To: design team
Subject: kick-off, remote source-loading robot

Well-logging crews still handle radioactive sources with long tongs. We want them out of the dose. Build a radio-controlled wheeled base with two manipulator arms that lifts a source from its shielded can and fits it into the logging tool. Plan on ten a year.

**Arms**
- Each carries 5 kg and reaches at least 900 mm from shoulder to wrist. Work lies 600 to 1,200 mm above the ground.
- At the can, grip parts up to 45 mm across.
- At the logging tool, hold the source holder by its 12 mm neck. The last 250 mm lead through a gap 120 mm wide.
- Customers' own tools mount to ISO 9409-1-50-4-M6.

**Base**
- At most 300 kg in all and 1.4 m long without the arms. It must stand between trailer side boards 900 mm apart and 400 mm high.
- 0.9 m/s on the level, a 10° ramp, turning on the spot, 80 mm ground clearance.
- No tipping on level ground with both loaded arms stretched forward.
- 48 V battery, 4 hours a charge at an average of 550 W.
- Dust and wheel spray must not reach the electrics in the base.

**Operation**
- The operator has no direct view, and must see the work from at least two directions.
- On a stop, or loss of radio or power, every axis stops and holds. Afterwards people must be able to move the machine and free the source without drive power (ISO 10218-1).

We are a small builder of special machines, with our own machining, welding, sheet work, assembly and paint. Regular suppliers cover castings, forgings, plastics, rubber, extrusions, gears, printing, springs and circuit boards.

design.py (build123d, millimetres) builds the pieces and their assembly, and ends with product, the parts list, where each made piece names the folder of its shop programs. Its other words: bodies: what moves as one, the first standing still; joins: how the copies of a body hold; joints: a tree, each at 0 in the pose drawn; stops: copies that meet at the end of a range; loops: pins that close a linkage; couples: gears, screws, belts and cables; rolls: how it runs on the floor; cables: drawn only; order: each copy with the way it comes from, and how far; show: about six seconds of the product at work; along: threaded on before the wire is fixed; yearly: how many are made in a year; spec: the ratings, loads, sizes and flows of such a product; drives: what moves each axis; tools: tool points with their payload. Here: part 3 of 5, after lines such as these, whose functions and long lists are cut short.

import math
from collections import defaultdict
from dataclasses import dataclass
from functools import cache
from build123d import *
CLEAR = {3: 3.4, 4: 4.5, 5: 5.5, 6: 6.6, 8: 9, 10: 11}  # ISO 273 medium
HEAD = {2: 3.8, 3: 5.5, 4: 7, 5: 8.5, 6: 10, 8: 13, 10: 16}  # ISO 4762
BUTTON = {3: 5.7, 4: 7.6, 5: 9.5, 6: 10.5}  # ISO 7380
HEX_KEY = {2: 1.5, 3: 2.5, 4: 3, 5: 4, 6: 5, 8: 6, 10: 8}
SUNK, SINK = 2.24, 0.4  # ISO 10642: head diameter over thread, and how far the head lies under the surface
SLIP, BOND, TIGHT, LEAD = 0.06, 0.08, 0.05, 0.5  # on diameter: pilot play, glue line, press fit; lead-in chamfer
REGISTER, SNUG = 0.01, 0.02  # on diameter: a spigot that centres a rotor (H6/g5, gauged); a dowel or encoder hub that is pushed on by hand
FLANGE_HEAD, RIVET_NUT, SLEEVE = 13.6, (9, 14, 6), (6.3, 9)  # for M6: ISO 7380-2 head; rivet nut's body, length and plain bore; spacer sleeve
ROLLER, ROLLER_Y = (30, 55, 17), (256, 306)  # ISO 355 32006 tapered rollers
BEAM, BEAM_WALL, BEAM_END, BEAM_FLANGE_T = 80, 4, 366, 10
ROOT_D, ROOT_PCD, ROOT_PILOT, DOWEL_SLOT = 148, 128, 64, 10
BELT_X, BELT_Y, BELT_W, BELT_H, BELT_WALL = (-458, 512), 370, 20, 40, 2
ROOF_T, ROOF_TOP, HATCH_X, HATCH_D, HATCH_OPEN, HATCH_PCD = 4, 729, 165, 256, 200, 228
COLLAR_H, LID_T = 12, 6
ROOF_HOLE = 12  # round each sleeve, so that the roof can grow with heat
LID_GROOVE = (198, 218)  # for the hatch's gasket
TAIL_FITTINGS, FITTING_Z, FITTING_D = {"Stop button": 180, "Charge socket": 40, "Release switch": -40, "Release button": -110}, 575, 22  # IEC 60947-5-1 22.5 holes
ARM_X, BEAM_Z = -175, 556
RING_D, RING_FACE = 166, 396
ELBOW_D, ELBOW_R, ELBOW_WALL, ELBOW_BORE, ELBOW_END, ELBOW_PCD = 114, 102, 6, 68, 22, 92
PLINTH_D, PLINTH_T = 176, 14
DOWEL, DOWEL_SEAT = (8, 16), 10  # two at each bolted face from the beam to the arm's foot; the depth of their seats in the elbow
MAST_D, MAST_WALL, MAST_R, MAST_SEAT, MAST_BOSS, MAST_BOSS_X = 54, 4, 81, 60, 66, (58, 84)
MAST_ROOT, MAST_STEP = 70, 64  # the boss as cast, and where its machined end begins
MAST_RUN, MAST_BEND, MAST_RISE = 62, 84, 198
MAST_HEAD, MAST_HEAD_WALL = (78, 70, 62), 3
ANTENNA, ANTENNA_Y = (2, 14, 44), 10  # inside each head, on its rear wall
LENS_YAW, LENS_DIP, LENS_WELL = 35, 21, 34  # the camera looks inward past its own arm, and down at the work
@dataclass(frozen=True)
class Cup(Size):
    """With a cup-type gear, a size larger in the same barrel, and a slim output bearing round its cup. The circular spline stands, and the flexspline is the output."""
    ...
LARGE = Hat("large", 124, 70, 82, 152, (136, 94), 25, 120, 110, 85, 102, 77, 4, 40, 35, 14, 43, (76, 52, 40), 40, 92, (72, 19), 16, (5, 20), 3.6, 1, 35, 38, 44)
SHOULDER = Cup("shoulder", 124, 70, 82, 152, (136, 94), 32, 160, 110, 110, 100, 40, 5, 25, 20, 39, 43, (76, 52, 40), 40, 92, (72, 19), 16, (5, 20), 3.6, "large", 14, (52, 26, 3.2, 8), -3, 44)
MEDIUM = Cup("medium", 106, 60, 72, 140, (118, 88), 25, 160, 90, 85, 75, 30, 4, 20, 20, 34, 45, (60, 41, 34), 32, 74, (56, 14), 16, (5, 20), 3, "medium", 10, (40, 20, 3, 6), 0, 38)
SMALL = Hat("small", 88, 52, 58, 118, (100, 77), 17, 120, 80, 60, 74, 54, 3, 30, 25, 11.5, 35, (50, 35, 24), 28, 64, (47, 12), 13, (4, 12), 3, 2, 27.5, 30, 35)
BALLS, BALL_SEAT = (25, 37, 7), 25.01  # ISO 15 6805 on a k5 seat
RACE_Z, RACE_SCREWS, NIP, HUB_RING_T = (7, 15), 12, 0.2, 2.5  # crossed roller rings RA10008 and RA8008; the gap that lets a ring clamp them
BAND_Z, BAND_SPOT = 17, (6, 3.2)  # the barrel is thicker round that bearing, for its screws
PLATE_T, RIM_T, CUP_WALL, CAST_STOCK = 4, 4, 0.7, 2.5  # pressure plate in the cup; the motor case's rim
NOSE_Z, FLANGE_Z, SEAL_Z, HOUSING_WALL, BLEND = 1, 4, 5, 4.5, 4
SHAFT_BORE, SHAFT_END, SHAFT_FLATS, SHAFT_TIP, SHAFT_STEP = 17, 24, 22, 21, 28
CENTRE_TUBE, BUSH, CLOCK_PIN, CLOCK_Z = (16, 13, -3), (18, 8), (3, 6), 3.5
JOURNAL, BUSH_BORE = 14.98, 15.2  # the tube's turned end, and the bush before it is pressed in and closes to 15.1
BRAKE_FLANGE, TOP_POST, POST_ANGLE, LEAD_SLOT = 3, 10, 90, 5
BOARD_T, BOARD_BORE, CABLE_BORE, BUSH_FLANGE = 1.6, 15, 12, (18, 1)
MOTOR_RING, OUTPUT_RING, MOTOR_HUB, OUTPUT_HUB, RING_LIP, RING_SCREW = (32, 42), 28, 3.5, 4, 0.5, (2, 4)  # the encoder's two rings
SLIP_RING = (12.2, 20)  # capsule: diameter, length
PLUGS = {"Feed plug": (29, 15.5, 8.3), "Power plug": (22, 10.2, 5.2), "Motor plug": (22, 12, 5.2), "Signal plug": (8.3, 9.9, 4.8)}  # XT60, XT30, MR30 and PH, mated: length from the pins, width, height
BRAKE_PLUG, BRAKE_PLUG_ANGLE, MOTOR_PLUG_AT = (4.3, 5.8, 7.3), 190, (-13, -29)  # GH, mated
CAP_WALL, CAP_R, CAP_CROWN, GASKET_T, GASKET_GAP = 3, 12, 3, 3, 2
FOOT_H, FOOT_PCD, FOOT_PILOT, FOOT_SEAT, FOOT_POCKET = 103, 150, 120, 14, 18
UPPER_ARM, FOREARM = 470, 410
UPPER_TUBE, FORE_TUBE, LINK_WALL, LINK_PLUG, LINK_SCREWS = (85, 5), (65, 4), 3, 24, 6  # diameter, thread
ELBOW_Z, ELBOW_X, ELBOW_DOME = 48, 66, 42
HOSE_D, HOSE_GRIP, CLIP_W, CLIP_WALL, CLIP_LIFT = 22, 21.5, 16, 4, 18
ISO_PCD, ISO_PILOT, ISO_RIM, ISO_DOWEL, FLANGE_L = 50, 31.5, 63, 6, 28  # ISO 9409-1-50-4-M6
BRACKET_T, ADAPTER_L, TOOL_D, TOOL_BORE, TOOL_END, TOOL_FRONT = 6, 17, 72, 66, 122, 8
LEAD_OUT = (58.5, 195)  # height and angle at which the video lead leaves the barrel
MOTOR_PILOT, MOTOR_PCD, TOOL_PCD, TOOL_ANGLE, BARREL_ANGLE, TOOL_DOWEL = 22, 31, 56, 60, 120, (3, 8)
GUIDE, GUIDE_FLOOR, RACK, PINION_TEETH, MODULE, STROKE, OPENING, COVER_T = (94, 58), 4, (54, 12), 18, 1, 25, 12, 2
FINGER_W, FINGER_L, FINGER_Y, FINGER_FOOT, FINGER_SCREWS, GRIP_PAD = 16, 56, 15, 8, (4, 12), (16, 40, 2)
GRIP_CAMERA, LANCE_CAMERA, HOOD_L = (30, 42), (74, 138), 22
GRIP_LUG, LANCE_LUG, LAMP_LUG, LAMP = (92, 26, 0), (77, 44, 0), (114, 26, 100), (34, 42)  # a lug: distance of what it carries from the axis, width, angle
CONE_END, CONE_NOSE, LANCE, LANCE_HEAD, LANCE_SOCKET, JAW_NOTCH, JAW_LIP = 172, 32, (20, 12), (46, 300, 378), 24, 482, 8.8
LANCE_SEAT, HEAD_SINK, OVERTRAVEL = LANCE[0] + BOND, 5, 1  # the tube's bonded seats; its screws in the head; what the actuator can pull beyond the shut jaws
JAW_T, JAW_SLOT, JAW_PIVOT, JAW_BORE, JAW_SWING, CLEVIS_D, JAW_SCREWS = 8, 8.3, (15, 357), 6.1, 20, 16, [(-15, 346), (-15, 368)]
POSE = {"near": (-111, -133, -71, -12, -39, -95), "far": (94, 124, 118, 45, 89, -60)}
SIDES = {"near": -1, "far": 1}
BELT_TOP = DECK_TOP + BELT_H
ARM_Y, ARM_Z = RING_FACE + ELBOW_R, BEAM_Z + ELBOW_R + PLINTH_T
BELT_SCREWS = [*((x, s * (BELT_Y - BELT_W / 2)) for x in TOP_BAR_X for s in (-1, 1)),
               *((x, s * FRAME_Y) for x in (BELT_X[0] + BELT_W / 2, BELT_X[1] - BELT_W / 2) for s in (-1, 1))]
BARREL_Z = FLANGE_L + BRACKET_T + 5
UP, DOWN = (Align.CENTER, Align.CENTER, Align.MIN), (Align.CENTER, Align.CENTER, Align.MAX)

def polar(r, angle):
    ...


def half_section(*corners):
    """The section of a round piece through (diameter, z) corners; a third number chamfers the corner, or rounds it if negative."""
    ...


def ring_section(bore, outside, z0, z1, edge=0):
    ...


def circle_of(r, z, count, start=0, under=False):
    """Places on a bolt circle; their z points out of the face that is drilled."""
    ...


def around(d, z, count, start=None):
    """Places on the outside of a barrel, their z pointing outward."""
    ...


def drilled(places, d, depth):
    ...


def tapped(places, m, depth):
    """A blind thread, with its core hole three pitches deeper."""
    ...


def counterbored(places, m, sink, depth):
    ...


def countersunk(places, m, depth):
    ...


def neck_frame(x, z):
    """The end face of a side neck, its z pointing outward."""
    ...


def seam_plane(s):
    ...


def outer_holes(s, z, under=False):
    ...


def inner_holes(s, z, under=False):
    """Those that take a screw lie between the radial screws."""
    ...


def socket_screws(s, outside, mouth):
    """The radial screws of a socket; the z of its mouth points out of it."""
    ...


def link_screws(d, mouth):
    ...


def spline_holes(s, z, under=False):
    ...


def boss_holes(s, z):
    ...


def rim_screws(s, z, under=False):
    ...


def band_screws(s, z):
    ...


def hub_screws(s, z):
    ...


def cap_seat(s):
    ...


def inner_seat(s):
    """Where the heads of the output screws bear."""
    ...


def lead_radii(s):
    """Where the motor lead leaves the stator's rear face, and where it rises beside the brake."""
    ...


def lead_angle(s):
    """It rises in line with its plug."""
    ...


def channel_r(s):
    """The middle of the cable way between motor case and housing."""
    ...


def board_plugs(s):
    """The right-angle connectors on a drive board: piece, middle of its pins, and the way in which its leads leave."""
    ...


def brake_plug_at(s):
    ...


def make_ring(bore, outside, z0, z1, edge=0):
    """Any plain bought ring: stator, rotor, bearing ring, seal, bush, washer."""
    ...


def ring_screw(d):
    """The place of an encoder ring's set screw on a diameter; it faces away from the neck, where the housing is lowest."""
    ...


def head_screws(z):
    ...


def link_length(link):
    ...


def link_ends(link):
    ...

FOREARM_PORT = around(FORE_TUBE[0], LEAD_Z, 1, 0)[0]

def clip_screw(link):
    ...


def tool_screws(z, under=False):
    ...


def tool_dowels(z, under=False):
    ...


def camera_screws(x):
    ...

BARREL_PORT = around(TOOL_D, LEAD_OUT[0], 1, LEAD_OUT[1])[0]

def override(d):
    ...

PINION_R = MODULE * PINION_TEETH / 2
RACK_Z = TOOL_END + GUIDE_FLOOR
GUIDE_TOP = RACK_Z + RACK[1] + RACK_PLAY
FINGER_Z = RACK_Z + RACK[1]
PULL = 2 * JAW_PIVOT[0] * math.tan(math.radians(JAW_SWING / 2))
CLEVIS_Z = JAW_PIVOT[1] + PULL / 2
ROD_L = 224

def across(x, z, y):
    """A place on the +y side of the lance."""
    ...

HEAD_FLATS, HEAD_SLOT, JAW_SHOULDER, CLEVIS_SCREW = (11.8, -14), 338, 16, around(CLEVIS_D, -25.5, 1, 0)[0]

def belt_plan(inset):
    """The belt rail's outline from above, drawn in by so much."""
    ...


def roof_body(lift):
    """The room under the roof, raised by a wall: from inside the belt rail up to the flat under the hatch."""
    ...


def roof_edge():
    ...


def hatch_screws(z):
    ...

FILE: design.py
def make_roof():
    with BuildPart() as roof:
        extrude(roof_edge(), ROOF_T)
        add(roof_body(ROOF_T))
        add(roof_body(0), mode=Mode.SUBTRACT)
        drilled([Pos(HATCH_X, 0, ROOF_TOP + ROOF_T)], HATCH_OPEN, ROOF_T + 1)
        drilled([Pos(x, y, BELT_TOP + ROOF_T) for x, y in BELT_SCREWS], ROOF_HOLE, ROOF_T)
        drilled(hatch_screws(ROOF_TOP + ROOF_T), CLEAR[5], ROOF_T)
    return roof.part


def make_hatch_collar():
    with BuildPart() as collar:
        revolve(ring_section(HATCH_OPEN, HATCH_D, 0, COLLAR_H), Axis.Z)
        drilled(circle_of(HATCH_PCD / 2, COLLAR_H, 8), 5, COLLAR_H)
    return collar.part


def make_roof_seal():
    """Sponge strip on the belt rail. Squeezed by a third, it holds the roof up against the washers."""
    with BuildPart() as seal:
        with BuildSketch():
            add(belt_plan(0))
            add(belt_plan(BELT_W), mode=Mode.SUBTRACT)
            with Locations(*BELT_SCREWS):
                Circle(SLEEVE[1] / 2, mode=Mode.SUBTRACT)
        extrude(amount=GASKET_T)
    return seal.part


def make_hatch_gasket():
    return make_ring(LID_GROOVE[0] + 3, LID_GROOVE[1] - 1, 0, GASKET_T)


def lid_section():
    return half_section((0, 0), (HATCH_D, 0), (HATCH_D, LID_T, -4), (0, LID_T))


def make_hatch_lid():
    """Over the electronics tray."""
    with BuildPart() as lid:
        revolve(lid_section(), Axis.Z)
        revolve(ring_section(*LID_GROOVE, 0, GASKET_GAP), Axis.Z, mode=Mode.SUBTRACT)
        countersunk(circle_of(HATCH_PCD / 2, LID_T, 4), 5, LID_T)
    return lid.part


# ================================================================ Outriggers; drawn about the root of the elbow, z upward and y outward
RING_T = RING_FACE - BEAM_END - BEAM_FLANGE_T
ROOT_FACE, TOP_FACE = Rot(90, 0, 0), Pos(0, ELBOW_R, ELBOW_R)
MAST_FOOT = Vector(0, ELBOW_R * math.sin(math.radians(MAST_SEAT)), ELBOW_R * (1 - math.cos(math.radians(MAST_SEAT))))


def root_dowels(z, under=False):
    return circle_of(ROOT_PCD / 2, z, 2, 0, under)


def elbow_dowels(z, under=False):
    return circle_of(ELBOW_PCD / 2, z, 2, 90, under)


def dowel_slot(at):
    """Lies along the line of two dowels, so that it clocks the piece and takes up the scatter of their distance."""
    with BuildSketch(Plane(at)) as slot:
        SlotOverall(DOWEL_SLOT, DOWEL[0] + SNUG)
    return slot.sketch


def make_outrigger_ring():
    """The dark ring on the flank, between the cross beam and the elbow; z points outward from the beam's flange."""
    pilot = ELBOW_BORE - SLIP
    with BuildPart() as ring:
        revolve(half_section((52, -4, LEAD), (ROOT_PILOT, -4, LEAD), (ROOT_PILOT, 0), (RING_D, 0, 1), (RING_D, RING_T, 2), (pilot, RING_T), (pilot, RING_T + 4, LEAD), (52, RING_T + 4, LEAD)), Axis.Z)
        counterbored(circle_of(ELBOW_PCD / 2, 0, 6, under=True), 8, 9, RING_T)
        tapped(circle_of(ROOT_PCD / 2, 0, 8, 22.5, under=True), 8, 12)
        drilled(root_dowels(0, under=True) + elbow_dowels(RING_T), DOWEL[0], DOWEL[1] / 2)
    return ring.part


def bent_round(d, start=0, end=90):
    """A round bar along the elbow's centre line, between two angles from the root."""
    axis = Axis((0, 0, ELBOW_R), (1, 0, 0))
    with BuildSketch(Plane.XZ) as section:
        Circle(d / 2)
    return revolve(section.sketch.rotate(axis, start), axis, end - start, mode=Mode.PRIVATE)


def mast_frame(way):
    return Pos(MAST_FOOT) * Rot(0, 90 * way, 0)


def outrigger_body(way, boss):
    """The bend, with the mast's boss, given by its half section, blended into it."""
    with BuildPart() as body:
        add(bent_round(ELBOW_D))
        revolve(mast_frame(way) * boss, Axis.Z.located(mast_frame(way)))
        fillet(body.edges().filter_by(GeomType.BSPLINE), BLEND)
    return body.part


def outrigger_room(bore):
    """Wide in the bend, and narrow at both ends, where the screws sit."""
    with BuildPart() as room:
        add(bent_round(ELBOW_D - 2 * ELBOW_WALL, ELBOW_END, 90 - ELBOW_END))
        fillet(room.faces().filter_by(GeomType.PLANE).edges(), BLEND)
        add(bent_round(bore))
    return room.part


def mast_screws(way, d):
    return [mast_frame(way) * at for at in around(d, MAST_BOSS_X[1] - 12, 2)]


def make_outrigger(way):
    """Cast elbow that carries an arm; way: the side of its mast socket along x. At each face one dowel has a hole, the other a slot."""
    hole, slot = elbow_dowels(0)
    with BuildPart() as elbow:
        add(outrigger_body(way, half_section((0, 0), (MAST_ROOT, 0), (MAST_ROOT, MAST_STEP), (MAST_BOSS, MAST_STEP), (MAST_BOSS, MAST_BOSS_X[1]), (0, MAST_BOSS_X[1]))))
        add(outrigger_room(ELBOW_BORE - 8), mode=Mode.SUBTRACT)
        for face in (ROOT_FACE, TOP_FACE):
            drilled([face], ELBOW_BORE, 5)
            tapped([face * at for at in circle_of(ELBOW_PCD / 2, 0, 6)], 8, 18)
            drilled([face * hole], DOWEL[0] + SNUG, DOWEL_SEAT)
            extrude(dowel_slot(face * slot), -DOWEL_SEAT, mode=Mode.SUBTRACT)
        drilled([mast_frame(way) * Pos(0, 0, MAST_BOSS_X[1])], MAST_D + 0.3, MAST_BOSS_X[1] - MAST_BOSS_X[0])
        drilled([mast_frame(way) * Pos(0, 0, MAST_BOSS_X[1])], 24, MAST_BOSS_X[1] - 20)
        drilled(mast_screws(way, MAST_BOSS), CLEAR[4], 7)
    return elbow.part


def make_plinth():
    """The arm's mounting plate: four M8 and two dowels on a 150 circle."""
    low, high = ELBOW_BORE - SLIP, FOOT_PILOT - SLIP
    with BuildPart() as plate:
        revolve(half_section((52, -4, LEAD), (low, -4, LEAD), (low, 0), (PLINTH_D, 0, 3), (PLINTH_D, PLINTH_T, LEAD), (high, PLINTH_T), (high, PLINTH_T + 4, LEAD), (52, PLINTH_T + 4, LEAD)), Axis.Z)
        counterbored(circle_of(ELBOW_PCD / 2, PLINTH_T + 4, 6), 8, 9, PLINTH_T + 4)
        drilled(circle_of(FOOT_PCD / 2, PLINTH_T, 4, 45), 8, PLINTH_T)
        drilled(circle_of(FOOT_PCD / 2, PLINTH_T, 2) + elbow_dowels(0, under=True), DOWEL[0], DOWEL[1] / 2)
    return plate.part


MAST_START = MAST_BOSS_X[0]
MAST_TOP = (Pos(MAST_RUN, 0, MAST_R) * Rot(0, -MAST_BEND, 0) * Pos(MAST_RISE, 0, -MAST_R) * Rot(0, 90, 0))


def mast_holes():
    """Two threads at the socket, and two under the head."""
    return [*(Rot(0, 90, 0) * at for at in around(MAST_D, MAST_BOSS_X[1] - 12 - MAST_START, 2)), *(MAST_TOP * at for at in around(MAST_D, -12, 2))]


HOSE_PORT = MAST_TOP * around(MAST_D, -50, 1, 180)[0]


def make_mast():
    """Bent tube: back from the elbow, then up."""
    with BuildPart() as mast:
        with BuildLine(Plane.XZ) as path:
            run = Line((0, 0), (MAST_RUN, 0))
            bend = JernArc(run @ 1, run % 1, MAST_R, MAST_BEND)
            PolarLine(bend @ 1, MAST_RISE, MAST_BEND)
        with BuildSketch(Plane.YZ):
            Circle(MAST_D / 2)
            Circle(MAST_D / 2 - MAST_WALL, mode=Mode.SUBTRACT)
        sweep(path=path.line)
        drilled(mast_holes(), 4, MAST_WALL + 1)
        drilled([HOSE_PORT], HOSE_GRIP, 9)
    return mast.part


HEAD_NECK, HEAD_FRONT = 22, -MAST_HEAD[0] / 2 + MAST_HEAD_WALL
BEZEL_SCREWS = [(s * (MAST_HEAD[1] / 2 - 8), MAST_HEAD[2] / 2 + t * (MAST_HEAD[2] / 2 - 8)) for s in (-1, 1) for t in (-1, 1)]


def head_section(x, inset):
    with BuildSketch(Plane.YZ.offset(x)) as section:
        with Locations((0, MAST_HEAD[2] / 2)):
            RectangleRounded(MAST_HEAD[1] - 2 * inset, MAST_HEAD[2] - 2 * inset, 9 - inset)
    return section.sketch


def facing_forward(x, y, z):
    return Pos(x, y, z) * Rot(0, -90, 0)


def make_mast_head():
    """Box for a camera and an antenna, on a collar and open to the front; the mast ends at z = 0. Its nylon lets the radio through."""
    depth = MAST_HEAD[0] - MAST_HEAD_WALL
    with BuildPart() as head:
        extrude(head_section(HEAD_FRONT, 0), depth)
        fillet(head.faces().sort_by(Axis.X)[-1].edges(), 5)
        extrude(head_section(HEAD_FRONT, MAST_HEAD_WALL), depth - MAST_HEAD_WALL - 1, mode=Mode.SUBTRACT)
        revolve(half_section((MAST_D + 0.6, -HEAD_NECK, LEAD), (MAST_D + 7, -HEAD_NECK), (MAST_D + 7, 1), (MAST_D + 0.6, 1)), Axis.Z)
        with Locations(*(facing_forward(HEAD_FRONT, y, z) for y, z in BEZEL_SCREWS)):
            Cylinder(5.5, 14, align=DOWN)
        drilled([facing_forward(HEAD_FRONT, y, z) for y, z in BEZEL_SCREWS], 2.3, 11)
        drilled([Pos(0, 0, MAST_HEAD_WALL)], 40, MAST_HEAD_WALL)
        drilled(around(MAST_D + 7, -12, 2), CLEAR[4], 5)
    return head.part


def mast_lens(side):
    """The camera's seat; its z is the line of sight."""
    return Pos(HEAD_FRONT - MAST_HEAD_WALL / 2, 0, MAST_HEAD[2] / 2) * Rot(0, 0, side * LENS_YAW) * Rot(0, -90 - LENS_DIP, 0) * Pos(0, 0, MAST_HEAD_WALL / 2)


def antenna_seat(side):
    """On the rear wall, clear of the camera's lead."""
    return Pos(MAST_HEAD[0] / 2 - MAST_HEAD_WALL - 1, -side * ANTENNA_Y, MAST_HEAD[2] / 2)


def make_mast_bezel(side):
    """The slanted seat stands out of the plate on one side, and is sunk into it on the other."""
    lens, wall = mast_lens(side), MAST_HEAD_WALL
    front, back = Plane(lens), Plane(lens * Pos(0, 0, -wall) * Rot(180, 0, 0))
    with BuildPart() as bezel:
        extrude(head_section(HEAD_FRONT - wall, 0), wall)
        for face, keep in ((front, Keep.BOTTOM), (back, Keep.TOP)):
            with BuildPart():
                with Locations(face.location):
                    Cylinder(LENS_WELL / 2 + wall, LENS_WELL, align=DOWN)
                split(bisect_by=Plane.YZ.offset(HEAD_FRONT - wall / 2), keep=keep)
        with Locations(front.location, back.location):
            Cylinder(LENS_WELL / 2, LENS_WELL, align=UP, mode=Mode.SUBTRACT)
        drilled([facing_forward(HEAD_FRONT - wall, y, z) for y, z in BEZEL_SCREWS], CLEAR[3], wall)
        drilled([lens], FITTING_D + 0.5, wall)
    return bezel.part


# ================================================================ Standard parts
def make_screw(standard, m, length):
    """ISO 4762, 7380, 7380-2, 10642 or 4017: the head bears at z = 0, or has its top there if sunk; the shank points down."""
    tip, key = [(0, -length), (m, -length, 0.1 * m)], HEX_KEY[m]
    with BuildPart() as screw:
        if standard == "ISO4762":
            top = m
            revolve(half_section(*tip, (m, 0), (HEAD[m], 0), (HEAD[m], top, 0.1 * m), (0, top)), Axis.Z)
        elif standard == "ISO7380":
            top, key = 0.55 * m, HEX_KEY[m] - (0.5 if m < 5 else 1)
            revolve(half_section(*tip, (m, 0), (BUTTON[m], 0), (BUTTON[m], 0.08 * m), (0.8 * BUTTON[m], 0.33 * m), (0.8 * m, top), (0, top)), Axis.Z)
        elif standard == "ISO7380-2":
            top, key = 0.55 * m, HEX_KEY[m] - 1
            revolve(half_section(*tip, (m, 0), (FLANGE_HEAD, 0), (FLANGE_HEAD, 0.2 * m), (BUTTON[m], 0.2 * m), (0.8 * BUTTON[m], 0.4 * m), (0.8 * m, top), (0, top)), Axis.Z)
        elif standard == "ISO10642":
            top, key = 0, HEX_KEY[m] - (0.5 if m < 5 else 1)
            revolve(half_section(*tip, (m, (m - SUNK * m) / 2), (SUNK * m, 0), (0, 0)), Axis.Z)
        else:
            revolve(half_section(*tip, (m, 0), (0, 0)), Axis.Z)
            with BuildSketch():
                RegularPolygon(HEAD[m] / 2, 6, major_radius=False)
            extrude(amount=0.64 * m)
        if standard != "ISO4017":
            with BuildSketch(Plane.XY.offset(top)):
                RegularPolygon(key / 2, 6, major_radius=False)
            extrude(amount=-0.4 * m, mode=Mode.SUBTRACT)
    return screw.part


def make_set_screw(m, length):
    """ISO 4026."""
    with BuildPart() as screw:
        revolve(half_section((0, -length), (m, -length, 0.12 * m), (m, 0), (0, 0)), Axis.Z)
        with BuildSketch():
            RegularPolygon(m / 4, 6, major_radius=False)
        extrude(amount=-m / 2, mode=Mode.SUBTRACT)
    return screw.part


def make_pin(d, length):
    """ISO 2338 dowel, or a length of threaded rod."""
    return make_ring(0, d, 0, length, 0.1 * d)


def make_nut(m, across_flats, high):
    with BuildPart() as nut:
        with BuildSketch():
            RegularPolygon(across_flats / 2, 6, major_radius=False)
            Circle(m / 2, mode=Mode.SUBTRACT)
        extrude(amount=high)
    return nut.part


def make_rivet_nut():
    """Knurled, with a flush head; drawn without the bulge that setting raises behind the wall"""
    d, length, plain = RIVET_NUT
    with BuildPart() as nut:
        revolve(half_section((6, -length), (d + TIGHT, -length, LEAD), (d + TIGHT, 0), (7, 0), (7, -plain), (6, -plain)), Axis.Z)
    return nut.part


def make_grommet(bore, hole, wall):
    """Pushed in from +z until its bead catches behind the wall."""
    with BuildPart() as grommet:
        revolve(half_section((bore, 2), (hole + 5, 2, -1), (hole + 5, 0), (hole, 0), (hole, -wall - 0.3), (hole + 1, -wall - 0.3), (hole - 1, -wall - 2.5), (bore, -wall - 2.5)), Axis.Z)
    return grommet.part


def make_lock_nut():
    """DIN 981 KM6, M30 x 1.5."""
    with BuildPart() as nut:
        revolve(ring_section(ROLLER[0], 45, 0, 7, 1), Axis.Z)
        with Locations(*circle_of(22.5, 0, 4)):
            Box(4, 5, 7, align=UP, mode=Mode.SUBTRACT)
    return nut.part


def make_tapping_screw():
    """ISO 7049 ST2.9 x 9.5."""
    with BuildPart() as screw:
        revolve(half_section((0, -9.5), (0.6, -9.5), (2.9, -7.2), (2.9, 0), (5.5, 0), (5.5, 1.4), (3.6, 2.4), (0, 2.4)), Axis.Z)
    return screw.part


# ================================================================ Where each copy sits, on which body, and in which order it goes in
PLACES, BODIES = defaultdict(list), defaultdict(list, chassis=[])
JOINS, JOINTS, DRIVES, COUPLES, STOPS, LOOPS, TOOLS, CABLES, WHEELS = ([] for _ in range(9))
FLIP = Rot(180, 0, 0)
CAP, BUTTON_HEAD, FLANGED, SUNK_HEAD, HEX_HEAD = "Cap screw", "Button screw", "Flanged screw", "Sunk screw", "Hexagon bolt"


def turn(angle):
    return Rot(0, 0, angle)


def lift(z):
    return Pos(0, 0, z)


def point(at, *xyz):
    return [round(v, 4) for v in (at * Pos(*xyz or (0, 0, 0))).position]


def heading(at, *xyz):
    return [round(v, 7) for v in ((at * Pos(*xyz or (0, 0, 1))).position - at.position).normalized()]


def put(piece, at, body="chassis"):
    PLACES[piece].append(at)
    BODIES[body].append(copy := f"{piece}-{len(PLACES[piece])}")
    return copy


def join(how, first, *others):
    JOINS.extend([first, other, how] for other in others)
    return first

def step(copies, way=None, travel=0):
    copies = [copies] if isinstance(copies, str) else list(copies)
    return {"put": copies, "from": list(way), "travel": travel} if way else {"put": copies}


def group(name, steps, way, travel):
    return [{"group": name, "steps": steps}, step("@" + name, way, travel)]


def fasten(kind, m, length, places, body="chassis"):
    """Screws at their places; one step for each direction."""
    ways = defaultdict(list)
    for at in places:
        ways[tuple(heading(at))].append(put(f"{kind} M{m}x{length:g}", at, body))
    return [step(copies, way, length + 2) for way, copies in ways.items()]


def via(body, at, xyz, way):
    return [body, point(at, *xyz), heading(at, *way)]


def backward(points):
    return [[body, p, [-v for v in way]] for body, p, way in reversed(points)]


def cable(d, finish, *points):
    CABLES.append({"d": d, "finish": finish, "through": list(points)})


X, Y, Z = (1, 0, 0), (0, 1, 0), (0, 0, 1)
NX, NY, NZ = (-1, 0, 0), (0, -1, 0), (0, 0, -1)
WORLD = Location()
FEED_D, STRAND_D, TOOL_STRAND_D, LEAD_D, BRAKE_LEAD_D, DATA_D, TWIN_D, POWER_D = 3, 2.4, 1.4, 3, 2, 4, 6, 8
VIDEO_R, VIDEO_ANGLE = 4.2, -14


def beside(points, distance, angle):
    """The same way, shifted square to itself."""
    before = Vector(points[0][2])
    out, across_it = [], Plane((0, 0, 0), z_dir=before).x_dir.rotate(Axis((0, 0, 0), before), angle)
    for body, p, way in points:
        now = Vector(way)
        across_it -= (before + now) * across_it.dot(now) / (1 + before.dot(now))
        out.append([body, point(Pos(Vector(p) + across_it * distance)), way])
        before = now
    return out


def harness(d, start, points, end):
    """48 V, 0 V and the signal cable, laid side by side. start, end: the way of each from the bundle to its plug."""
    for k, finish in enumerate(("red rubber", "black rubber", "green rubber")):
        cable(d, finish, *backward(start[k]), *beside(points, 0.6 * d, 120 * k), *end[k])


UNSPLIT = [[], [], []]


def arch(d, body, at, start, end, z):
    """Two quarter circles, from a point going up to a point going down."""
    a, b, r = Vector(*start, z), Vector(*end, z), 3.3 * d
    way, rise = (b - a).normalized(), Vector(0, 0, r)
    return [via(body, at, tuple(p), tuple(w)) for p, w in ((a, Z), (a + rise + way * r, way), (b + rise - way * r, way), (b, NZ))]


def plug_place(s, name):
    _, pins, angle = board_plugs(s)[name]
    return Pos(*pins, s.board_z + BOARD_T) * turn(angle)


def plug_back(s, name, pole=0):
    """Where a lead enters a plug, along -x; pole: -1 or 1 for one of a pair."""
    length, width, height = PLUGS[board_plugs(s)[name][0]]
    return plug_place(s, name) * Pos(length, pole * width / 4, height / 2)


def harness_plugs(s, end):
    return [plug_back(s, f"{end} power", 1), plug_back(s, f"{end} power", -1), plug_back(s, f"{end} signal")]


def axial_way(s, at, body, output, d):
    """The harness from a joint's output up its centre tube, and each strand over the grommet to its plug."""
    backs = [p.position for p in harness_plugs(s, "axial")]
    top, tails = backs[0].Z + 0.8, []
    for back in backs:
        way = Vector(back.X, back.Y).normalized()
        crest = way * 3.75 * d + Vector(0, 0, top)
        chord = (back - crest).normalized()
        tails.append([via(body, at, tuple(crest), tuple(way)), via(body, at, tuple(back), tuple(chord * 2 * chord.dot(way) - way))])
    return [via(output, at, (0, 0, -s.plug_l), Z), via(output, at, (0, 0, 10), Z), via(body, at, (0, 0, top - 3.4 * d), Z)], tails


SLIP_RING_Z = SMALL.board_z + BOARD_T + BUSH_FLANGE[1]
SLIP_RING_END = SLIP_RING_Z - SLIP_RING[1] - 8


def wire_slip_ring(at, body, output, tool_plug):
    """From the last board's plugs into the capsule, and from its rotor on to the tool."""
    for finish, back, angle in zip(("red rubber", "black rubber", "green rubber"), harness_plugs(SMALL, "axial"), (40, 220, 150)):
        start, end = Vector(*polar(1.5, angle), SLIP_RING_Z), back.position + Vector(0, 0, 1)
        way = Vector(end.X - start.X, end.Y - start.Y).normalized()
        cable(TOOL_STRAND_D, finish, via(body, at, tuple(start), Z), via(body, at, tuple(start + (way + Vector(Z)) * 3.3 * TOOL_STRAND_D), tuple(way)), via(body, at, tuple(end), tuple(way)))
    harness(TOOL_STRAND_D, UNSPLIT, [via(output, at, (0, 0, SLIP_RING_END), NZ), tool_plug], UNSPLIT)


def side_way(s, at, body, link):
    """The harness from a joint's neck up beside the motor, and each strand to its plug."""
    r, z = channel_r(s), s.neck_z + 10
    mouth = [via(body, at, (s.neck_x + LINK_PLUG, 0, z), NX), via(body, at, (r + 11, 0, z), NX)] if link else [via(body, at, (s.neck_x - 5, 0, s.neck_z + 2), (-1, 0, 0.4))]
    if s is LARGE:  # straight out of the shoulder's flange
        mouth = [via(body, at, (s.neck_x - s.plug_l + 3, 0, s.neck_z), NX)]
    points = [*mouth, via(body, at, (r, 0, z + 11), Z), via(body, at, (r, 0, s.board_z - 6), Z)]
    return points, [[via(body, at * back, (0, 0, 0), NX)] for back in harness_plugs(s, "side")]


def video_way(s, at, body, output, link):
    """The video lead from a wrist joint's neck, over its board and down its centre tube."""
    r, z, inner = channel_r(s), s.neck_z + 10, polar(VIDEO_R, VIDEO_ANGLE)
    x, y = polar(r, VIDEO_ANGLE)
    mouth = [via(body, at, (u, y, z - 1), NX) for u in (s.neck_x + LINK_PLUG, x + 13)] if link else [via(body, at, (s.neck_x - 4, -VIDEO_R, s.neck_z + 1), (-1, -0.1, 0.2))]
    return [*mouth, via(body, at, (x, y, z + 12), Z), *arch(LEAD_D, body, at, (x, y), inner, SLIP_RING_Z), via(output, at, (*inner, 40), NZ)]


def build_joint(name, s, kind, at, out, body, output, rotor, slip_ring):
    """One joint, built aside: at and body are those of its housing, out and output those of its flange."""
    own, size, up, down = s.name.capitalize(), s.rear.capitalize(), heading(at), heading(at, *NZ)
    fixed, driven, fast = (lambda piece, where=WORLD, frame=frame, on=on: put(piece, frame * where, on) for frame, on in ((at, body), (out, output), (at, rotor)))
    case, shaft, housing = fixed(f"{own} motor case"), fast(f"{own} rotor shaft"), fixed(kind)
    stator, magnets = join("glue", fixed(f"{size} stator"), case), join("glue", fast(f"{size} rotor"), shaft)
    front, rear = ([fixed("Rotor bearing outer", lift(z)), join("press", fast("Rotor bearing inner", lift(z)), shaft)] for z in (s.wall_z - BALLS[2], s.case_z - 2))
    wave = join("press", fast(f"{own} wave generator"), shaft)
    posts = circle_of(s.post_r, 0, 3, POST_ANGLE)
    flange = driven(f"{own} output flange")
    # The centre tube is bonded in place: the adhesive is still wet when the screws are tightened, and cures with the journal centred in its bush by shim foil
    tube = join("glue", driven(f"{size} centre tube"), flange)
    spindle = [step(shaft), step(magnets, up, 70), step(front, down, 45), step(join("press", fast("Tube bush", lift(s.shaft_z - BUSH[1])), shaft), up, 12)]
    # The wave spring is drawn flat, at its fitted height
    cartridge = [step(case), step(fixed("Wave spring", lift(s.spring_z)), up, 60), *group(f"{name} spindle", spindle, up, 95), step(stator, up, 80),
                 step(rear, up, 35), step(join("glue", fixed(f"{size} end shield"), rear[0]), up, 35),
                 *fasten(CAP, 3, 12, [at * p for p in circle_of(s.post_r, s.shield_z, 3)], body),
                 step(join("press", fixed("Shaft seal", lift(s.snout_z)), case), down, 32)]
    outlet = [step(flange), step(join("press", driven("Clocking pin", around(s.plug - SLIP - 2 * (CLOCK_PIN[1] - 2), -CLOCK_Z, 1, 0)[0]), flange), heading(out, *X), 10)]
    if isinstance(s, Cup):  # in the order that the gear's maker asks: both splines, then the wave generator
        still, turning, cover = fixed(f"{own} circular spline"), driven(f"{own} flexspline"), fixed(f"{own} bearing cover")
        outlet += [step([fixed(f"{own} output bearing outer"), driven(f"{own} output bearing inner")], up, 12),
                   step(driven(f"{own} hub ring", lift(RACE_Z[1])), up, 5), *fasten(BUTTON_HEAD, 3, 8, [out * p for p in hub_screws(s, RACE_Z[1] + HUB_RING_T)], output),
                   step(turning, up, 25), step(driven(f"{own} pressure plate", lift(s.plate_z - PLATE_T)), up, 45), *fasten(CAP, s.boss[3], s.inner_screw, [out * p for p in boss_holes(s, s.plate_z)], output)]
        gearing = [step(still, down, s.spline_z), *fasten(CAP, s.gear_screw, s.outer_screw, [at * p for p in spline_holes(s, s.spline_z - s.spline_t, under=True)], body),
                   *group(f"{name} outlet", outlet, down, s.spline_z), *group(f"{name} cover", [step(cover), step(join("press", fixed(f"{size} seal"), cover), down, 8)], down, 30),
                   *fasten(CAP, 3, 8, [at * p for p in band_screws(s, NOSE_Z + BAND_SPOT[1])], body), step(tube, up, s.length),
                   *group(f"{name} cartridge", [*cartridge, step(wave, down, 30)], up, s.length), *fasten(CAP, 3, 12, [at * p for p in rim_screws(s, s.ledge_z + RIM_T)], body)]
    else:
        still, turning = fixed(f"{own} flexspline"), driven(f"{own} circular spline")
        gear = [still, fixed(f"{own} output bearing outer"), driven(f"{own} output bearing inner"), turning, wave]
        gearing = [*group(f"{name} cartridge", [*cartridge, step(gear, down, 40)], down, s.board_z),
                   *fasten(CAP, s.gear_screw, s.outer_screw, [at * p for p in outer_holes(s, s.spline_z + 0.5, under=True)[::s.skip]], body),
                   step(join("press", fixed(f"{size} seal"), housing), down, 8), step(tube, down, s.board_z + 2), *group(f"{name} outlet", outlet, down, 15),
                   *fasten(CAP, s.gear_screw, s.inner_screw, [out * p for p in inner_holes(s, inner_seat(s), under=True)[::s.skip]], output)]
    board, top = fixed(f"{size} drive board", lift(s.board_z)), s.board_z + BOARD_T
    brake_plug = Pos(*brake_plug_at(s), s.board_z)
    drive = [step(board), step([join("solder", fixed(piece, plug_place(s, use)), board) for use, (piece, *_) in board_plugs(s).items()], up, 10), step(join("solder", fixed("Brake plug", brake_plug), board), down, 10),
             step(grommet := join("snap", fixed("Board grommet", lift(top)), board), up, 10), step(fixed("Encoder head", lift(s.board_z)), down, 15), *fasten(CAP, 2, 6, [at * p for p in head_screws(top)], body)]
    rings = []
    for add_copy, piece, z, seat in ((fast, "Motor encoder ring", s.shaft_z - MOTOR_HUB, SHAFT_TIP - SNUG), (lambda piece, where: put(piece, at * where, output), "Output encoder ring", s.shaft_z + RING_LIP, JOURNAL)):
        rings += [step(add_copy(piece, lift(z)), up, 30), step(add_copy("Ring screw", lift(z) * ring_screw(seat)[0] * lift(RING_SCREW[1])), heading(at, *NX), 16)]
    capsule = [step([join("press", fixed("Slip ring", lift(SLIP_RING_Z)), grommet), join("press", driven("Slip ring rotor", lift(SLIP_RING_Z)), tube)], up, 32)] if slip_ring else []
    steps = [step(housing), *gearing,
             step([fixed(f"{size} brake"), fast(f"{size} brake disc")], up, 50),
             step([fixed(f"{size} post", p * lift(s.shield_z + BRAKE_FLANGE)) for p in posts], up, 50),
             *rings, *group(f"{name} drive", drive, up, 30), *capsule, step([fixed("Board post", p * lift(top)) for p in posts], up, 30),
             step(fixed(f"{size} gasket", Location(seam_plane(s)) * lift((GASKET_GAP - GASKET_T) / 2)), up, 50), step(fixed(f"{size} cap"), up, 55),
             *fasten(BUTTON_HEAD, 3, 10, [at * p * lift(cap_seat(s) + 4) for p in posts], body)]
    (inner, outer), angle, bend, back = lead_radii(s), lead_angle(s), 3.3 * s.motor_lead, plug_back(s, "motor")
    clear_z = s.stator_z + math.sqrt((outer - inner) * (4 * bend - outer + inner))
    cable(s.motor_lead, "orange plastic", via(body, at, (*polar(inner, angle), s.stator_z), Z), *(via(body, at, (*polar(outer, angle), z), Z) for z in (clear_z, back.position.Z - bend)),
          via(body, at, (polar(outer, angle)[0] - bend, back.position.Y, back.position.Z), NX), via(body, at * back, (0, 0, 0), NX))
    cable(BRAKE_LEAD_D, "red plastic", via(body, at * turn(BRAKE_PLUG_ANGLE), (s.brake[0] / 2, 0, s.brake_z - 4), X), via(body, at * brake_plug, (0, 0, -BRAKE_PLUG[2]), Z))
    return steps, [stator, magnets], (wave, still, turning), housing


AXES = [  # name, size, housing, link that it moves, half range, speed; rated and peak torque: the motor's through the gear at 70 %, or the gear's limits for average load and repeated peak if less
    ("base", LARGE, "Base housing", "turret", 145, 60, 140, 217), ("shoulder", SHOULDER, "Shoulder housing", "upper arm", 120, 60, 190, 270),
    ("elbow", MEDIUM, "Elbow housing", "forearm", 150, 60, 100, 150), ("wrist 1", SMALL, "First wrist housing", "wrist link", 175, 90, 35, 70),
    ("wrist 2", SMALL, "Wrist housing", "hand link", 175, 90, 35, 70), ("wrist 3", SMALL, "Wrist housing", "tool", 360, 90, 35, 70)]


def arm_frames(arm):
    """The foot, then housing and output of each joint."""
    q, foot = POSE[arm], Pos(ARM_X, SIDES[arm] * ARM_Y, ARM_Z)
    neck = lambda s: neck_frame(s.neck_x, s.neck_z)
    frames = [(foot * lift(FOOT_H) * turn(q[0]), foot * lift(FOOT_H))]
    frames.append((frames[0][0] * neck(LARGE) * turn(q[1]), frames[0][0] * neck(LARGE)))
    links = {2: Pos(UPPER_ARM, 0, SHOULDER.neck_z - MEDIUM.neck_z) * turn(180), 3: FLIP * Pos(FOREARM, 0, ELBOW_Z - SMALL.neck_z) * turn(180), 4: neck(SMALL).inverse(), 5: neck(SMALL).inverse()}
    for k, link in links.items():
        at = frames[-1][k > 2] * link
        frames.append((at, at * turn(q[k])))
    return foot, frames


def build_link(link, piece, at, body, where, spigots):
    """A link tube with its hose clip, and the screws at each of its ends. Retaining compound on both spigots takes up the play and carries the moment."""
    turned = at * turn(where.orientation.Z) if link is FORE_TUBE else at
    tube = join("glue", put(piece, turned, body), *spigots)
    steps = [step(tube, heading(at), LINK_PLUG + 3), *fasten(BUTTON_HEAD, link[1], 10, link_screws(link[0], at), body)]
    clip, screw = join("clamp", put(f"{piece} clip", at * where, body), tube), at * where * clip_screw(link)
    steps += [step(clip, heading(at), link_length(link)), step(put("Nut M4", screw * lift(-16) * FLIP, body), heading(screw, *NZ), 6), *fasten(CAP, 4, 20, [screw], body)]
    if link is FORE_TUBE:
        steps.append(step(join("snap", put("Lead grommet", turned * FOREARM_PORT, body), tube), heading(turned * FOREARM_PORT), 10))
    return steps, fasten(BUTTON_HEAD, link[1], 10, link_screws(link[0], at * link_ends(link)[1]), body)


def build_gripper(at, body, name):
    """Two fingers on racks, either side of one pinion."""
    up, spin = heading(at), math.degrees(OPENING / PINION_R)
    shaft = put("Gripper motor shaft", at * turn(90 - spin), f"{name} pinion")
    motor = [put("Gripper motor", at, body), shaft]
    pinion = join("glue", put("Pinion", at * lift(RACK_Z + 0.5) * turn(90 - spin), f"{name} pinion"), shaft)
    JOINTS.append({"name": f"{name} pinion", "type": "hinge", "on": body, "moves": f"{name} pinion", "at": point(at), "axis": heading(at, *NZ), "range": [-spin, math.degrees((STROKE - OPENING) / PINION_R)]})
    DRIVES.append({"joint": f"{name} pinion", "by": motor, "rated": 3, "peak": 4, "speed": 130, "brake": True})
    racks, fingers, screws = [], [], []
    for k in (1, 2):
        slide, finger = at * turn(180 * (k - 1)) * Pos(OPENING, 0, 0), f"{name} finger {k}"
        racks.append(step(rack := put("Rack", slide * lift(RACK_Z), finger), up, 14))
        foot = slide * Pos(GRIP_PAD[2], 0, FINGER_Z)
        blade, face = put("Finger", foot, finger), foot * lift(FINGER_L - GRIP_PAD[1] / 2) * Rot(0, -90, 0)
        fingers += [step(blade, up, 6), step(join("glue", put("Finger pad", face, finger), blade), heading(face), 5)]
        screws += fasten(CAP, 3, 16, [foot * Pos(x, FINGER_Y, COVER_T + 9) for x in FINGER_SCREWS], finger)
        JOINTS.append({"name": finger, "type": "slide", "on": body, "moves": finger, "at": point(slide, 0, FINGER_Y, RACK_Z), "axis": heading(slide, *X), "range": [-OPENING, STROKE - OPENING]})
        COUPLES.append({"follows": finger, "drive": f"{name} pinion", "ratio": math.radians(PINION_R), "between": [rack, pinion]})
        STOPS.extend({"joint": finger, "at": end, "between": [blade, "Gripper cover-1"]} for end in (-OPENING, STROKE - OPENING))
    return motor, [step(put("Gripper guide", at, body), up, 20), step(pinion, up, 14), *racks, step(put("Gripper cover", at * lift(GUIDE_TOP), body), up, 5),
                   *fasten(CAP, 4, 25, [at * p for p in tool_screws(GUIDE_TOP + COVER_T)], body), *fingers, *screws], FINGER_Z + FINGER_L - 10


def build_lance(at, body, name):
    """A slim tool whose jaw is pulled shut by a rod. The rod is locked to the actuator while its nut lies open; cone, tube and head, bonded as one, then go over it."""
    up, down, rod, jaw = heading(at), heading(at, *NZ), f"{name} pull rod", f"{name} jaw"
    motor = [put("Lance actuator", at, body), put("Lance actuator rod", at, rod)]
    flat = at * Pos(0, -JAW_T / 2, 0) * Rot(-90, 0, 0) * turn(-90)
    cone, head, clevis = put("Lance cone", at, body), put("Lance head", at, body), put("Clevis", at * lift(CLEVIS_Z), rod)
    tube = join("glue", put("Lance tube", at, body), cone, head)  # retaining compound fills both seats, and cures in vee blocks
    jaws = [put("Moving jaw", flat * Pos(*JAW_PIVOT[::-1]), jaw), put("Fixed jaw", flat * lift((JAW_SLOT - JAW_T) / 2), body)]
    JOINTS.append({"name": rod, "type": "slide", "on": body, "moves": rod, "at": point(at, 0, 0, CLEVIS_Z), "axis": up, "range": [-PULL, 0]})
    JOINTS.append({"name": jaw, "type": "hinge", "on": body, "moves": jaw, "at": point(at, JAW_PIVOT[0], 0, JAW_PIVOT[1]), "axis": heading(at, *Y), "range": [-JAW_SWING, 0]})
    LOOPS.append({"between": [jaw, rod], "type": "slot", "at": point(at, 0, 0, CLEVIS_Z), "axis": heading(at, *Y), "along": heading(at, -JAW_PIVOT[0], 0, PULL / 2)})
    STOPS.extend({"joint": rod, "at": end, "between": pair} for end, pair in ((-PULL, jaws), (0, motor)))
    DRIVES.append({"joint": rod, "by": motor, "rated": 850, "peak": 1000, "speed": 5, "brake": True})
    shank = [step(cone), step(tube, up, LANCE_SOCKET + 3), *fasten(BUTTON_HEAD, 4, 10, [at * p for p in around(CONE_NOSE, CONE_END - 8, 2)], body),
             step(head, up, LANCE_SOCKET + 3), *fasten(CAP, 4, 12, [at * p for p in around(LANCE_HEAD[0] - 2 * HEAD_SINK, LANCE_HEAD[1] + 12, 2)], body)]
    return motor, [
        *group("pull rod", [step(put("Pull rod", at * lift(CLEVIS_Z - 19.5), rod)), step(put("Nut M6", at * lift(TOOL_END - TOOL_FRONT + 14), rod), down, 20)], up, 20),
        *group("lance shank", shank, up, ROD_L), *fasten(CAP, 4, 16, [at * p for p in tool_screws(TOOL_END + 8)], body),
        *group("clevis", [step(clevis), step(join("press", put("Clevis pin", at * across(0, CLEVIS_Z, -7), rod), clevis), heading(at, *Y), 18)], up, 55),
        step(put("Set screw", at * lift(CLEVIS_Z) * CLEVIS_SCREW * lift(7 - CLEVIS_D / 2), rod), heading(at, *X), LANCE_HEAD[0] / 2),
        step(jaws[1], heading(at, *NX), 50), *fasten(CAP, 4, 16, [at * across(*p, HEAD_FLATS[0]) for p in JAW_SCREWS], body),
        step(jaws[0], heading(at, JAW_PIVOT[0], 0, -PULL / 2), 34), step(put("Jaw screw", at * across(*JAW_PIVOT, -JAW_SLOT / 2), body), heading(at, *Y), 28)], JAW_NOTCH


TOOL_OF = {"near": (build_gripper, "Gripper", GRIP_LUG), "far": (build_lance, "Lance", LANCE_LUG)}
MOTOR_CASE = {"Gripper": (42, 52), "Lance": (50, 52)}


def on_lug(piece, lug, at, body):
    """A camera or lamp on the tool's bracket: its copy, its place and its steps."""
    place = at * turn(lug[2]) * Pos(lug[0], 0, FLANGE_L + BRACKET_T)
    copy = put(piece, place, body)
    return copy, place, [step(copy, heading(place, *X), 40), *fasten(CAP, 4, 12, [place * lift(-BRACKET_T) * p for p in camera_screws(0)], body)]


def build_tool(arm, at, body):
    builder, name, lug = TOOL_OF[arm]
    up, down, head = heading(at), heading(at, *NZ), at * turn(BARREL_ANGLE)
    flange = put("Tool flange", at, body)
    camera, eye, sight = on_lug(f"{name} camera", lug, at, body)
    if name == "Lance":
        _, lamp, lamp_steps = on_lug("Work lamp", LAMP_LUG, at, body)
        sight += [step(join("glue", put("Camera hood", eye * lift(LANCE_CAMERA[1] - 8), body), camera), up, 12), *lamp_steps]
        cable(LEAD_D, "black rubber", via(body, lamp, (0, -LAMP[0] / 2, 20), NY), via(body, eye, (0, LANCE_CAMERA[0] / 2, 20), NY))
    motor, front, tip = builder(head, body, name.lower())
    shell, port = put("Tool barrel", head, body), head * BARREL_PORT
    barrel = [step(shell), *(step(join("snap", put(piece, p, body), shell), heading(p), 10) for piece, p in (("Lead grommet", port), ("Override plug", head * override(TOOL_D)))),
              step(motor, down, 110), *fasten(CAP, 3, 10, [head * p for p in circle_of(MOTOR_PCD / 2, TOOL_END - 3.5, 4)], body),
              step([join("press", put("Tool dowel", head * p, body), shell) for p in tool_dowels(TOOL_END - TOOL_DOWEL[1] / 2)], up, 10), *front]
    TOOLS.append({"on": shell, "at": point(at, 0, 0, tip), "payload_kg": 5})  # between the fingers, or in the notch of the jaws
    on_joint = [step(flange, up, SMALL.plug_l + 3), *fasten(SUNK_HEAD, *SMALL.radial, [p * lift(-SINK) for p in socket_screws(SMALL, SMALL.neck, at * FLIP)], body)]
    steps = [step(join("press", put("Flange dowel", at * Pos(ISO_PCD / 2, 0, FLANGE_L - 7), body), flange), up, 10), step(put(f"{name} bracket", at * lift(FLANGE_L), body), up, 14),
             step(put("Tool adapter", at, body), up, 14), *fasten(CAP, 6, 25, [at * p for p in circle_of(ISO_PCD / 2, FLANGE_L + BRACKET_T + 8, 4, 45)], body),
             *group(f"{arm} tool", barrel, up, 20), *fasten(BUTTON_HEAD, 4, 8, [head * p for p in around(TOOL_D, BARREL_Z + 6.5, 4, 0)], body), *sight]
    side, z = (GRIP_CAMERA if name == "Gripper" else LANCE_CAMERA)[0] / 2, LEAD_OUT[0] - FLANGE_L - BRACKET_T
    video = [via(body, head, (*polar(4.5, LEAD_OUT[1]), LEAD_OUT[0] - 11), Z), via(body, port, (0, 0, -20), Z), via(body, port, (0, 0, 3), Z), via(body, eye, (-16, -side - 14, z), X), via(body, eye, (0, -side, z), Y)]
    return on_joint, steps, via(body, at, (0, 0, TOOL_END - TOOL_FRONT - MOTOR_CASE[name][1]), Z), video


CLIPS = {"near": (lift(230) * turn(20), lift(130) * turn(120)), "far": (lift(230) * turn(50), lift(130) * turn(240))}  # on the upper arm and the forearm


def build_arm(arm):
    """Steps from the foot outward, the harness's first points, and the hose clips."""
    foot, frames = arm_frames(arm)
    links = ["chassis", *(f"{arm} {axis[3]}" for axis in AXES)]
    middle = (180 - 4 * SIDES[arm], 180, 180, 0, 0, 0)  # the base joint could turn further, but the shoulder would strike the mast
    modules, housings, sides, axials, video = [], [], [], [], []
    for k, ((axis, s, kind, _, half, speed, rated, peak), (at, out)) in enumerate(zip(AXES, frames)):
        name, carried = f"{arm} {axis}", k < 2
        body, output = (links[k + 1], links[k]) if carried else (links[k], links[k + 1])
        steps, motor, (wave, still, turning), housing = build_joint(name, s, kind, at, out, body, output, f"{name} rotor", slip_ring=k == 5)
        modules.append(steps)
        housings.append(housing)
        angle = (POSE[arm][k] - middle[k] + 180) % 360 - 180
        JOINTS.append({"name": name, "type": "hinge", "on": links[k], "moves": links[k + 1], "at": point(at), "axis": heading(at), "range": [-half - angle, half - angle]})
        JOINTS.append({"name": f"{name} rotor", "type": "hinge", "on": body, "moves": f"{name} rotor", "at": point(at), "axis": heading(at)})
        ratio = -s.ratio if isinstance(s, Cup) else s.ratio + 1
        COUPLES.append({"follows": f"{name} rotor", "drive": name, "ratio": -ratio if carried else ratio, "between": [wave, still if carried else turning], "unit": True})
        DRIVES.append({"joint": name, "by": motor, "rated": rated, "peak": peak, "speed": speed, "brake": True})
        sides.append(side_way(s, at, body, k in (1, 2, 3)))
        axials.append(axial_way(s, at, body, output, STRAND_D if k else FEED_D))
        video += video_way(s, at, body, output, k == 3) if k > 2 else []

    def radial(k, outside):
        s = AXES[k][1]
        return fasten(SUNK_HEAD, *s.radial, [p * lift(-SINK) for p in socket_screws(s, outside, frames[k][1])], links[k + (k > 1)])

    def module(k, way, travel):
        return group(f"{arm} {AXES[k][0]}", modules[k], way, travel)

    elbow = frames[2][1] * FLIP
    corner = put("Forearm elbow", elbow, links[3])
    upper_at, fore_at = frames[1][0] * neck_frame(SHOULDER.neck_x, SHOULDER.neck_z), elbow * neck_frame(ELBOW_X, ELBOW_Z)
    upper, upper_end = build_link(UPPER_TUBE, "Upper tube", upper_at, links[2], CLIPS[arm][0], housings[1:3])
    fore, fore_end = build_link(FORE_TUBE, "Forearm tube", fore_at, links[3], CLIPS[arm][1], [corner, housings[3]])
    on_joint, tool, tool_plug, to_camera = build_tool(arm, frames[5][1] * FLIP, links[6])
    modules[5] += on_joint
    steps = [step(put("Arm foot", foot), Z, 12), *fasten(CAP, 8, 25, [foot * p for p in circle_of(FOOT_PCD / 2, FOOT_SEAT, 4, 45)]),
             *module(0, Z, 20), *radial(0, LARGE.neck), *module(1, heading(frames[1][0]), 20), *radial(1, LARGE.neck), *upper, *module(2, heading(upper_at), 28), *upper_end,
             step(corner, heading(elbow), 20), *radial(2, MEDIUM.barrel), *fore, *module(3, heading(fore_at), 28), *fore_end,
             *module(4, heading(frames[3][0], *NZ), 16), *radial(3, SMALL.neck), *module(5, heading(frames[4][0], *NZ), 16), *radial(4, SMALL.neck), *tool]
    bend = [via(links[3], elbow, (0, 0, ELBOW_Z - 25), Z), via(links[3], elbow, (25, 0, ELBOW_Z), X)]
    # The harness is plugged from board to board as the arm grows, each cap off for it; the order shows the joints closed
    (side, side_ends), (axial, axial_ends), wrist = zip(*sides), zip(*axials), frames[5][0]
    harness(STRAND_D, side_ends[0], backward(side[0]) + axial[1][1:], axial_ends[1])
    harness(STRAND_D, side_ends[1], backward(side[1]) + side[2], side_ends[2])
    harness(STRAND_D, axial_ends[2], backward(axial[2]) + bend + side[3], side_ends[3])
    for k in (3, 4):
        harness(STRAND_D, axial_ends[k], backward(axial[k])[:-1] + side[k + 1], side_ends[k + 1])
    wire_slip_ring(wrist, links[5], links[6], tool_plug)
    eyes = [[via(body, at * where, (link[0] / 2 + CLIP_LIFT, 0, z), Z) for z in (-CLIP_W, CLIP_W)] for link, at, body, where in zip((UPPER_TUBE, FORE_TUBE), (upper_at, fore_at), links[2:4], CLIPS[arm])]
    port = fore_at * CLIPS[arm][1] * lift(-CLIPS[arm][1].position.Z) * FOREARM_PORT
    cable(LEAD_D, "white plastic", eyes[1][1], via(links[3], port, (0, 0, 3), NZ), via(links[3], port, (0, 0, -6), NZ), via(links[3], port, (-14, 0, -17), NX), *video[:-1])
    cable(LEAD_D, "white plastic", via(links[6], wrist, (*polar(VIDEO_R, VIDEO_ANGLE), SLIP_RING_END), NZ), video[-1], *to_camera)
    return steps, axials[0], eyes
